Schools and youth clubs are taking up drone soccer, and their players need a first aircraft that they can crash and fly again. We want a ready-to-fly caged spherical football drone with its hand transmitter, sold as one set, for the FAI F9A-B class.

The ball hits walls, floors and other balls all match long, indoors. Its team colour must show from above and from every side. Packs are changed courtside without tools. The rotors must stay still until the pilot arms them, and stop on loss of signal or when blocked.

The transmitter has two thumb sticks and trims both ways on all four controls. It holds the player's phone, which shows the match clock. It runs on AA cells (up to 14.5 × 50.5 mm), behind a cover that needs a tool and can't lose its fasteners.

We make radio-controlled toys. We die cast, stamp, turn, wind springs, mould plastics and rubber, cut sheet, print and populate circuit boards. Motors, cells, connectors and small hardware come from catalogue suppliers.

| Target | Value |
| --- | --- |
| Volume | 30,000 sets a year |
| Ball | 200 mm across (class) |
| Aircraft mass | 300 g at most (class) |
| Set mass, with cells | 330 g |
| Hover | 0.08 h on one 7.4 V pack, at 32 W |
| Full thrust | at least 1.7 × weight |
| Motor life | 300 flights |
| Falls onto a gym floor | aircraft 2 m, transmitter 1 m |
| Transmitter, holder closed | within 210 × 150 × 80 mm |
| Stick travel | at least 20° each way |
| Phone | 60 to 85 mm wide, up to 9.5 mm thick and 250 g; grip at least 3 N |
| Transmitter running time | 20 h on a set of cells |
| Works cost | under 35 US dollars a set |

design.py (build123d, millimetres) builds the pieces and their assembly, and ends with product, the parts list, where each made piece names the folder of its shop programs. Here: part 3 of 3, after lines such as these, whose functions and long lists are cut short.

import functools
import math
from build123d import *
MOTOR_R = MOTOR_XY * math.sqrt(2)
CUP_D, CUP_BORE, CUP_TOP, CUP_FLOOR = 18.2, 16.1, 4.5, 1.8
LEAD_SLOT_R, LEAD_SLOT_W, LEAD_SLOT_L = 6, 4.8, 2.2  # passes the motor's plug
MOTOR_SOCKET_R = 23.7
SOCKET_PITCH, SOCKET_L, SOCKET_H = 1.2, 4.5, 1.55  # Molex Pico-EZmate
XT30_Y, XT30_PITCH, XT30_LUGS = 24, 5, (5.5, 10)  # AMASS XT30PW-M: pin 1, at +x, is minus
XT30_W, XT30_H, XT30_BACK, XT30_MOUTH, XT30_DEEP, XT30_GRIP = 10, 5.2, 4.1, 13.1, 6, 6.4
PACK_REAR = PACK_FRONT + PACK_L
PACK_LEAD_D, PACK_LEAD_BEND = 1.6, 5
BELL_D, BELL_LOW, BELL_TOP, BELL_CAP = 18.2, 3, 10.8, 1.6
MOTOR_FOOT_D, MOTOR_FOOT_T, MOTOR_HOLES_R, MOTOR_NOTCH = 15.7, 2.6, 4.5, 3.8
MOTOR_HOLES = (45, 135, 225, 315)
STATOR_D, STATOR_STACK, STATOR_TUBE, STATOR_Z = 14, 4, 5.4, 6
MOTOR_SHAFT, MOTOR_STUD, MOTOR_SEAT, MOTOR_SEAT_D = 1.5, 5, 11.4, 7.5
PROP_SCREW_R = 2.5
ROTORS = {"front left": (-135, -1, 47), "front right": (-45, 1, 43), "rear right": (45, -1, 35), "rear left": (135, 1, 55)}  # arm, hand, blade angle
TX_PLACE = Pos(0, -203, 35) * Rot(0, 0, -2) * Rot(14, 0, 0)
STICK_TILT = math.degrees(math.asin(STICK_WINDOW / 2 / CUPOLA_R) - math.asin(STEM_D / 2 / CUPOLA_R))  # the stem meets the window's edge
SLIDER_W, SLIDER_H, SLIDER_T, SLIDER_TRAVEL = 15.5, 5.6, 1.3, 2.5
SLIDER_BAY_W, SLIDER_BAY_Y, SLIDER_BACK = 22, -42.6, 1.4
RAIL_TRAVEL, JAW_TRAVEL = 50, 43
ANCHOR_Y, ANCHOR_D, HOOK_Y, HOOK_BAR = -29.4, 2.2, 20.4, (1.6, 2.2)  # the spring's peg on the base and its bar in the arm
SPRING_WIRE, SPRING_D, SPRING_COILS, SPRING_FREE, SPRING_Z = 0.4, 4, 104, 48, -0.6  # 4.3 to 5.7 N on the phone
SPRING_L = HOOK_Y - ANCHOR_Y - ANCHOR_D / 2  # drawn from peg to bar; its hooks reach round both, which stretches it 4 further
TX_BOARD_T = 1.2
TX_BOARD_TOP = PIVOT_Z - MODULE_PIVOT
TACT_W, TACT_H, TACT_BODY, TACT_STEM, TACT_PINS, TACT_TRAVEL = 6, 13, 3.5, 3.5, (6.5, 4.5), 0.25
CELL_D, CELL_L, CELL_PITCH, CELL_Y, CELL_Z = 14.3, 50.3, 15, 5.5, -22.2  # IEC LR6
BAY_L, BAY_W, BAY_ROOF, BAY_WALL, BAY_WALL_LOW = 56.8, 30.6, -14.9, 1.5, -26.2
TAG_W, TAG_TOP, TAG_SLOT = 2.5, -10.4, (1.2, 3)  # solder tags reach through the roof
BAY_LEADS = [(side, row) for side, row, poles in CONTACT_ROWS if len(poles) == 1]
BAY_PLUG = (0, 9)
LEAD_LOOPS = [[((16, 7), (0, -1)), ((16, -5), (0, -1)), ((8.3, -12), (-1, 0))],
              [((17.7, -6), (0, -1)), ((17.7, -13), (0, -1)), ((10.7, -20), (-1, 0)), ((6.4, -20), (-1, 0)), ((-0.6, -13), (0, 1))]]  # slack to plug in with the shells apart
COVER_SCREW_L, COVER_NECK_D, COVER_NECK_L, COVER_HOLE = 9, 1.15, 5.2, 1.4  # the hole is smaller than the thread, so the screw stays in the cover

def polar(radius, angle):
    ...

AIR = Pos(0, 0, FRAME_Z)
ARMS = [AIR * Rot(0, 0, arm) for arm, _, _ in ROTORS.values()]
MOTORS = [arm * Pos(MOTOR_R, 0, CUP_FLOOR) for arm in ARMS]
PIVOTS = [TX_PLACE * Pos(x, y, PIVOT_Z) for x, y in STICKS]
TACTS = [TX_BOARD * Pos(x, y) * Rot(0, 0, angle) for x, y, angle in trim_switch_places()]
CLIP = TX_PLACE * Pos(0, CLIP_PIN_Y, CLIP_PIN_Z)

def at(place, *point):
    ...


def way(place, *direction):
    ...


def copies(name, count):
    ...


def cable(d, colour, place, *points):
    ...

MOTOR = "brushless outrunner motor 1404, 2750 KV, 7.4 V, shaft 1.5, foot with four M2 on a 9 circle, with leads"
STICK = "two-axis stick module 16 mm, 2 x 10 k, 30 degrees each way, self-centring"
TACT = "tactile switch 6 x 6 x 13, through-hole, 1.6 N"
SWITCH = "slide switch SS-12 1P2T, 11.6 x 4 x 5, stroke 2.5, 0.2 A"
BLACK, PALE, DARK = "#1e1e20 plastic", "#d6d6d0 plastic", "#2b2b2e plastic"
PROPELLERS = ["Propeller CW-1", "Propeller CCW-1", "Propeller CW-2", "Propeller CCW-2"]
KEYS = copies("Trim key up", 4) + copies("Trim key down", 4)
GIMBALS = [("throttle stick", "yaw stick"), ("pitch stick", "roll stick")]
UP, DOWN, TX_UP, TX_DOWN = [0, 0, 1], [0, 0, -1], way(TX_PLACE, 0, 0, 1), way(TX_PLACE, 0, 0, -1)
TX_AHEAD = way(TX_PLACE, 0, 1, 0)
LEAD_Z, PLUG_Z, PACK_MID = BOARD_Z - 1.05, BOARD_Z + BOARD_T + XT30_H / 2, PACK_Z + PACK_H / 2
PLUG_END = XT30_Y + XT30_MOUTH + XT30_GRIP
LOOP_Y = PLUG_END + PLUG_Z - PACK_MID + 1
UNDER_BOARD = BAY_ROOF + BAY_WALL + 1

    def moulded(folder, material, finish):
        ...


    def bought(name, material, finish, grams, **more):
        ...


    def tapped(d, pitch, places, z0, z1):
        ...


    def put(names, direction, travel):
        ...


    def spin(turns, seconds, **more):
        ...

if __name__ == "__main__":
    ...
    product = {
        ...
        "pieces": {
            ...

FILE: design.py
            "Propeller CCW": moulded("propeller_ccw", "PA6", "#756e66 plastic"),
            "Flight board": {"folder": "flight_board", "material": "FR4", "finish": "black plastic"},
            "Top shell": moulded("top_shell", "ABS", PALE),
            "Bottom shell": moulded("bottom_shell", "ABS", PALE),
            "Cell cover": moulded("cell_cover", "ABS", BLACK),
            "Stick skirt": moulded("stick_skirt", "acetal (POM)", BLACK),
            "Stick cap": moulded("stick_cap", "ABS", DARK),
            "Trim key up": moulded("trim_key_up", "ABS", DARK),
            "Trim key down": moulded("trim_key_down", "ABS", DARK),
            "Power slider": moulded("power_slider", "ABS", BLACK),
            "Clip base": moulded("clip_base", "ABS", DARK),
            "Clip rail": moulded("clip_rail", "ABS", DARK),
            "Clip arm": moulded("clip_arm", "ABS", DARK),
            "Clip spring": {"folder": "clip_spring", "material": "spring steel", "finish": "steel"},
            "Clip flap": moulded("clip_flap", "ABS", DARK),
            "Transmitter board": {"folder": "transmitter_board", "material": "FR4", "finish": "green plastic"},
            "Motor foot": bought(MOTOR, "aluminium 7075", "black anodised", 1.3, threads=tapped(2, 0.4, [polar(MOTOR_HOLES_R, angle) for angle in MOTOR_HOLES], 0, MOTOR_FOOT_T)),
            "Motor stator": bought(MOTOR, "copper on silicon steel", "copper", 3.7),
            "Motor bearing": bought(MOTOR, "bearing steel 100Cr6", "steel", 0.14),
            "Motor bell": bought(MOTOR, "aluminium and steel", "black anodised", 1.1, threads=tapped(2, 0.4, [(s * PROP_SCREW_R, 0) for s in (-1, 1)], MOTOR_SEAT, BELL_TOP - BELL_CAP)),
            "Magnet ring": bought(MOTOR, "steel and neodymium", "nickel", 3.1),
            "Motor socket": bought("Molex Pico-EZmate 78171-0003 socket, 3 ways, 3 A", "PA6", "ivory plastic", 0.04),
            "Motor plug": bought("Molex Pico-EZmate 78172-0003 plug, 3 ways, 3 A", "PA6", "black plastic", 0.04),
            "Service socket": bought("JST SH socket SM04B-SRSS-TB", "PA6", "#a89c58 plastic", 0.1),
            "Lamp socket": bought("JST SH socket SM03B-SRSS-TB", "PA6", "#a89c58 plastic", 0.08),
            "Power socket": bought("XT30PW-M board socket, 15 A", "PA6", "black plastic", 1.1),
            "Power plug": bought("XT30U-F plug, 15 A", "PA6", "black plastic", 0.9),
            "Battery pack": bought("lithium polymer pack 2S, 7.4 V, 400 mAh, 45 C, in a hard case, with protection and balancing board and thermistor", "lithium polymer", "black plastic", 27),
            "Pack pad": bought("self-adhesive foam pad 7 x 7 x 3", "foam", "black foam", 0.1),
            # Motor and propeller screws come with a locking patch
            "Motor screw": {"bought": "ISO7045 M2x4", "finish": "blackened steel"},
            "Propeller screw": {"bought": "ISO7045 M2x8", "finish": "blackened steel"},
            **{name: {"bought": "TAPPING 1.7x6", "finish": "blackened steel"} for name in ("Cage screw", "Tray screw", "Board screw", "Clip screw")},
            **{name: {"bought": "TAPPING 1.7x5", "finish": "blackened steel"} for name in ("Tail screw", "Stop screw")},
            "Cover screw": bought("captive pan-head tapping screw 1.7 x 9 for battery covers, necked for 5.2", "steel", "blackened steel", 0.16,
                                  threads=[{"male": True, "d": 1.7, "pitch": -0.6, "from": [0, 0, -COVER_NECK_L], "to": [0, 0, -COVER_SCREW_L]}]),
            "Shell screw": {"bought": "TAPPING 2.2x8"},
            "Stick module": bought(STICK, "zinc steel", "zinc steel", 4),
            "Stick yoke": bought(STICK, "pom", "black plastic", 0.4),
            "Stick lever": bought(STICK, "pom", "black plastic", 0.5),
            "Trim switch": bought(TACT, "pa6", "black plastic", 0.25),
            "Trim switch button": bought(TACT, "pom", "black plastic", 0.13),
            "Power switch": bought(SWITCH, "zinc steel", "zinc steel", 0.5),
            "Power switch lever": bought(SWITCH, "pom", "black plastic", 0.04),
            "Cell socket": bought("Molex Pico-EZmate 78171-0002 socket, 2 ways, 3 A", "PA6", "ivory plastic", 0.03),
            "Cell plug": bought("Molex Pico-EZmate 78172-0002 plug, 2 ways, 3 A, with leads", "PA6", "black plastic", 0.03),
            "Link lamp": bought("green 3 mm indicator LED, clear lens, on a 19 mm spacer, 2.1 V 5 mA", "epoxy", "#9a9e98 plastic", 0.3),
            "Power lamp": bought("red 3 mm indicator LED on a 19 mm spacer, 2 V 5 mA", "epoxy", "#7a1620 plastic", 0.3),
            "Clip pin": bought("hinge pin 1.5 x 24, knurled to 1.7 at one end", "stainless steel 420", "steel", 0.3),  # the knurl is not drawn
            "Friction ring": {"bought": "ORING 1.5x1"},
            "Plus contact": bought("AA clip-on battery contact, plus, with solder tag", "spring steel", "nickel", 0.3, flexible=True),
            "Minus contact": bought("AA clip-on battery contact, minus, with solder tag and coil spring 9 long", "spring steel", "nickel", 0.5, flexible=True),
            "Left bridge contact": bought("AA clip-on dual battery contact, left hand, with coil spring 9 long", "spring steel", "nickel", 1, flexible=True),
            "Cell": {"bought": "CELL AA", "grams": 23},
        },
        "bodies": {
            "frame": ["Lower cage-1", "Upper cage-1", "Airframe-1"],
            **{name: [f"Motor bell-{k + 1}", f"Magnet ring-{k + 1}", PROPELLERS[k], f"Propeller screw-{2 * k + 1}", f"Propeller screw-{2 * k + 2}"] for k, name in enumerate(ROTORS)},
            **{fore: [f"Stick yoke-{k + 1}"] for k, (fore, _) in enumerate(GIMBALS)},
            **{side: [f"Stick {piece}-{k + 1}" for piece in ("lever", "skirt", "cap")] for k, (_, side) in enumerate(GIMBALS)},
            **{f"trim {k + 1}": [key, f"Trim switch button-{k + 1}"] for k, key in enumerate(KEYS)},  # a key is a loose cap on its button
            "power": ["Power slider-1", "Power switch lever-1"],
            "phone rail": ["Clip rail-1"],
            "phone jaw": ["Clip arm-1", "Stop screw-1", *copies("Friction ring", 2)],
            "phone rest": ["Clip flap-1", "Clip pin-1"],
        },
        "joins": [
            *[[name, "Flight board-1", "solder"] for name in (*copies("Motor socket", 4), "Service socket-1", "Lamp socket-1", "Power socket-1")],
            # Plugs hold by their contacts' grip or their housings' friction locks
            *[[f"{name} plug-{k}", f"{name} socket-{k}", "press"] for name, count in (("Motor", 4), ("Power", 1), ("Cell", 1)) for k in range(1, count + 1)],
            ["Pack pad-1", "Flight board-1", "glue"],
            ["Battery pack-1", "Battery tray-1", "snap"],
            *[[name, "Transmitter board-1", "solder"] for name in (*copies("Stick module", 2), *copies("Trim switch", 8), "Power switch-1", "Cell socket-1", "Link lamp-1", "Power lamp-1")],
            *[[f"Stick skirt-{k}", f"Stick {piece}-{k}", "press"] for k in (1, 2) for piece in ("lever", "cap")],  # on crush ribs
            ["Clip pin-1", "Clip flap-1", "press"],
            *[[f"{name} contact-1", "Bottom shell-1", "clamp"] for name in ("Plus", "Minus", "Left bridge")],
        ],
        "joints": [
            *[{"name": name, "type": "hinge", "on": "frame", "moves": name, "at": at(place), "axis": UP} for name, place in zip(ROTORS, MOTORS)],
            # Sticks, trim keys and the slider are held by springs and detents inside their bought units
            *[{"name": fore, "type": "hinge", "on": "frame", "moves": fore, "at": at(place), "axis": way(place, -1, 0, 0), "range": [-STICK_TILT, STICK_TILT],
               "holds_by": [f"Stick yoke-{k + 1}", f"Stick module-{k + 1}"]} for k, ((fore, _), place) in enumerate(zip(GIMBALS, PIVOTS))],
            *[{"name": side, "type": "hinge", "on": fore, "moves": side, "at": at(place), "axis": way(place, 0, 1, 0), "range": [-STICK_TILT, STICK_TILT],
               "holds_by": [f"Stick lever-{k + 1}", f"Stick yoke-{k + 1}"]} for k, ((fore, side), place) in enumerate(zip(GIMBALS, PIVOTS))],
            *[{"name": f"trim {k + 1}", "type": "slide", "on": "frame", "moves": f"trim {k + 1}", "at": at(place, 0, 0, TACT_BODY), "axis": TX_DOWN, "range": [0, TACT_TRAVEL],
               "holds_by": [f"Trim switch button-{k + 1}", f"Trim switch-{k + 1}"]} for k, place in enumerate(TACTS)],
            {"name": "power", "type": "slide", "on": "frame", "moves": "power", "at": at(TX_PLACE, 0, SLIDER_BAY_Y, 0), "axis": way(TX_PLACE, 1, 0, 0), "range": [0, SLIDER_TRAVEL],
             "holds_by": ["Power switch lever-1", "Power switch-1"]},
            *[{"name": name, "type": "slide", "on": on, "moves": name, "at": at(TX_PLACE, 0, 0, SPRING_Z), "axis": TX_AHEAD, "range": [0, travel]}
              for name, on, travel in (("phone rail", "frame", RAIL_TRAVEL), ("phone jaw", "phone rail", JAW_TRAVEL))],
            {"name": "phone rest", "type": "hinge", "on": "phone jaw", "moves": "phone rest", "at": at(CLIP), "axis": way(CLIP, -1, 0, 0), "range": [0, 90], "holds_by": ["Friction ring-1", "Clip flap-1"]},
        ],
        "stops": [
            *[{"joint": "phone rail", "at": end, "between": ["Clip rail-1", "Clip base-1"]} for end in (0, RAIL_TRAVEL)],
            {"joint": "phone jaw", "at": 0, "between": ["Clip arm-1", "Clip rail-1"]},
            {"joint": "phone jaw", "at": JAW_TRAVEL, "between": ["Stop screw-1", "Clip rail-1"]},
            *[{"joint": "phone rest", "at": end, "between": ["Clip flap-1", "Clip arm-1"]} for end in (0, 90)],
            *[{"joint": "power", "at": end, "between": ["Power switch lever-1", "Power switch-1"]} for end in (0, SLIDER_TRAVEL)],
            *[{"joint": name, "at": s * STICK_TILT, "between": [f"Stick skirt-{k + 1}", "Top shell-1"]} for k, names in enumerate(GIMBALS) for name in names for s in (-1, 1)],
        ],
        "springs": [{"copy": "Clip spring-1", "from": ["frame", at(TX_PLACE, 0, HOOK_Y - SPRING_L, SPRING_Z)], "to": ["phone jaw", at(TX_PLACE, 0, HOOK_Y, SPRING_Z)]}],
        # Direct drive: 2750 KV gives 3.5 mN m an ampere, and the winding has 0.42 ohm. The 162 g aircraft hovers on 1.5 A a motor at 12,100 rpm.
        # Full throttle is 2.7 A at 16,600 rpm: it lifts 1.9 times its weight and leaves 4 W of heat in a motor. The bridges limit the current to 2.8 A, on a full pack and at a stall too.
        "drives": [{"joint": name, "by": [f"Motor stator-{k + 1}", f"Motor bell-{k + 1}"], "rated": 0.008, "peak": 0.0092, "speed": 99000, "brake": False} for k, name in enumerate(ROTORS)],
        "balances": True,
        "beside": ["Bottom shell-1"],

        # Aircraft, 7.4 V 11.2 A at the peak: pack with its protection, two leads, XT30, the board's planes, four bridges of six MOSFETs and three level shifters (Q1 to Q36), a 3 A plug and three leads to each motor, 2.8 A.
        #   Each bridge's controller (U2 to U5) finds the rotor by its back EMF and brakes it electrically: there is no encoder or brake.
        #   It reads its bridge's current on a 10 milliohm shunt, holds it to 2.8 A, and opens the bridge when the rotor stalls.
        #   The bridges stay open from plugging in until the sticks arm them. On the stop command (both sticks down and out) or on loss of signal the speed pulses end, and all four bridges open.
        # Aircraft, 3.3 V 40 mA from U8: controller and radio (U1), U2 to U5, gyro and accelerometer (U6), barometer (U7), all on the board; the dome's lamps, and the lamp socket behind F1, take 7.4 V through Q37 and Q38.
        # Transmitter, 2.4 V 44 mA: two AA cells, two leads soldered to the contacts' tags, their plug to J1, F1, the power switch, Q1 against reversed cells, the step-up converter (U2); 3 V 30 mA to controller and radio (U1), sticks, trim keys and lamps, all on the board.
        "cables": [
            *[cable(0.8, "black", arm, ((MOTOR_R - LEAD_SLOT_R, s, CUP_FLOOR + STATOR_Z - STATOR_STACK / 2 - 0.7), (0, 0, -1)), ((MOTOR_R - LEAD_SLOT_R, s, 0), (0, 0, -1)),
                    ((MOTOR_R - LEAD_SLOT_R + LEAD_Z, s, LEAD_Z), (-1, 0, 0)), ((MOTOR_SOCKET_R + SOCKET_L / 2 - 0.5, s, LEAD_Z), (-1, 0, 0))) for arm in ARMS for s in (-1.2, 0, 1.2)],
            # The pack's leads are 44 long, 18 more than it takes to draw the plug
            *[cable(PACK_LEAD_D, colour, AIR, ((s * (XT30_PITCH / 2 + 2 * PACK_LEAD_BEND), PACK_REAR, PACK_MID), (0, 1, 0)),
                    ((s * (XT30_PITCH / 2 + 2 * PACK_LEAD_BEND), LOOP_Y, PACK_MID), (0, 1, 0)), ((s * (XT30_PITCH / 2 + PACK_LEAD_BEND), LOOP_Y + PACK_LEAD_BEND, PACK_MID), (-s, 0, 0)),
                    ((s * XT30_PITCH / 2, LOOP_Y, PACK_MID), (0, -1, 0)), ((s * XT30_PITCH / 2, (LOOP_Y + PLUG_END) / 2, (PLUG_Z + PACK_MID) / 2), (0, 0, 1)),
                    ((s * XT30_PITCH / 2, PLUG_END, PLUG_Z), (0, -1, 0))) for s, colour in ((-1, "red"), (1, "black"))],
            *[cable(0.9, colour, TX_PLACE, ((side * (BAY_L / 2 - 0.4), CELL_Y + row * CELL_PITCH, TAG_TOP - TAG_W / 2), (-side, 0, 0)),
                    ((side * (BAY_L / 2 - 7), CELL_Y + row * CELL_PITCH, UNDER_BOARD), (-side, 0, 0)),
                    *(((*point, UNDER_BOARD), (*direction, 0)) for point, direction in loop), ((BAY_PLUG[0] + row * SOCKET_PITCH, -5, UNDER_BOARD), (0, 1, 0)),
                    ((BAY_PLUG[0] + row * SOCKET_PITCH, BAY_PLUG[1] - SOCKET_L / 2 + 0.5, TX_BOARD_TOP - TX_BOARD_T - 1.05), (0, 1, 0)))
              for (side, row), loop, colour in zip(BAY_LEADS, LEAD_LOOPS, ("red", "black"))],
        ],
        "order": [
            {"group": "flight board", "steps": [
                {"put": ["Flight board-1"]},
                put([*copies("Motor socket", 4), "Service socket-1", "Lamp socket-1", "Pack pad-1"], DOWN, 10),
                put("Power socket-1", UP, 10)]},
            {"group": "aircraft", "steps": [
                {"put": ["Airframe-1"]},
                *[put([*(f"{piece}-{k}" for piece in ("Motor foot", "Motor stator", "Motor bell", "Magnet ring")), f"Motor bearing-{2 * k - 1}", f"Motor bearing-{2 * k}"], UP, 15) for k in range(1, 5)],
                put(copies("Motor screw", 16), DOWN, 15),
                put("Dome-1", DOWN, 35),
                put("@flight board", DOWN, 20),
                put(copies("Tail screw", 2), DOWN, 15),
                put(copies("Motor plug", 4), DOWN, 10),
                put("Battery tray-1", DOWN, 15),
                put(copies("Tray screw", 4), DOWN, 25)]},
            {"put": ["Lower cage-1"]},
            put("@aircraft", UP, 60),
            put("Upper cage-1", UP, 60),
            put(copies("Cage screw", 10)[:5], DOWN, 15),
            put(copies("Cage screw", 10)[5:], UP, 15),
            *[{"put": [name], "path": [[0, 0, MOTOR_STUD + 0.5], way(arm, -6, 0, 0), [0, 0, 12], way(arm, 6 - MOTOR_R, 0, 0), [0, 0, 90]]} for name, arm in zip(PROPELLERS, ARMS)],
            put(copies("Propeller screw", 8), UP, 15),
            put("Battery pack-1", [0, 1, 0], 120),
            {"put": ["Power plug-1"], "path": [[0, PACK_REAR + 0.1 - XT30_Y - XT30_MOUTH + XT30_DEEP - 0.2, 0], [0, 0, -9], [0, 110, 0]]},  # it trails the pack on its leads, under the hoop
            {"group": "transmitter board", "steps": [
                {"put": ["Transmitter board-1"]},
                put("Cell socket-1", TX_DOWN, 10),
                *[put([f"Trim switch-{k}", f"Trim switch button-{k}"], TX_UP, 10) for k in range(1, 9)],
                *[put([f"Stick module-{k}", f"Stick yoke-{k}", f"Stick lever-{k}"], TX_UP, 10) for k in (1, 2)],
                put(["Power switch-1", "Power switch lever-1"], TX_UP, 10),
                put(["Link lamp-1", "Power lamp-1"], TX_UP, 10),
                put(copies("Stick skirt", 2), TX_UP, 20)]},
            {"group": "phone rest", "steps": [
                {"put": ["Clip arm-1"]},
                put("Clip flap-1", TX_UP, 10),
                put(copies("Friction ring", 2), TX_UP, 10),
                put("Clip pin-1", way(CLIP, 1, 0, 0), 30),
                put("Clip spring-1", TX_DOWN, 10),
                put("Clip rail-1", way(TX_PLACE, 0, -1, 0), 65),
                put("Stop screw-1", TX_DOWN, 10),
                put("Clip base-1", TX_DOWN, 15)]},
            {"group": "cell bay", "steps": [
                {"put": ["Bottom shell-1"]},
                put([f"{name} contact-1" for name in ("Plus", "Minus", "Left bridge")], TX_DOWN, 15)]},
            {"group": "transmitter", "steps": [  # the top shell lies face down, so keys and slider stay in it by their weight
                {"put": ["Top shell-1"]},
                {"put": ["@phone rest"], "path": [way(TX_PLACE, 0, 15, 0), way(TX_PLACE, 0, 0, -35)]},
                put(copies("Clip screw", 2), TX_DOWN, 20),
                put(KEYS[:4], TX_DOWN, 30),
                put(KEYS[4:], TX_DOWN, 30),
                put("Power slider-1", TX_DOWN, 15),
                put("@transmitter board", TX_DOWN, 45),
                put(copies("Board screw", 6), TX_DOWN, 15),
                put("Cell plug-1", TX_DOWN, 10),
                put("@cell bay", TX_DOWN, 30),
                put(copies("Shell screw", 4), TX_DOWN, 30),
                put(copies("Cell", 2), TX_DOWN, 20),
                put("Cell cover-1", TX_DOWN, 20),
                put(copies("Cover screw", 2), TX_DOWN, 20),
                put(copies("Stick cap", 2), TX_UP, 15)]},
            put("@transmitter", UP, 40),
        ],
        "show": [
            {"move": {"phone rest": 90}, "seconds": 0.4},
            {"move": {"phone rail": RAIL_TRAVEL, "phone jaw": JAW_TRAVEL / 2}, "seconds": 0.8},
            {"move": {"phone rail": 0, "phone jaw": 0, "phone rest": 0}, "seconds": 0.6},
            {"move": {"power": SLIDER_TRAVEL}, "seconds": 0.5},
            {"light": True, "seconds": 0.5},
            spin(2, 1, **{"throttle stick": 25}),
            spin(5, 1, **{"throttle stick": 0, "pitch stick": 20}),
            spin(8, 1, **{"pitch stick": 0, "roll stick": 20, "yaw stick": -20}),
            spin(11, 1, **{"roll stick": 0, "yaw stick": 0}),
        ],
        "spec": {"grams": 330, "volts": 7.4, "watts": 32, "run_hours": 0.08},
    }
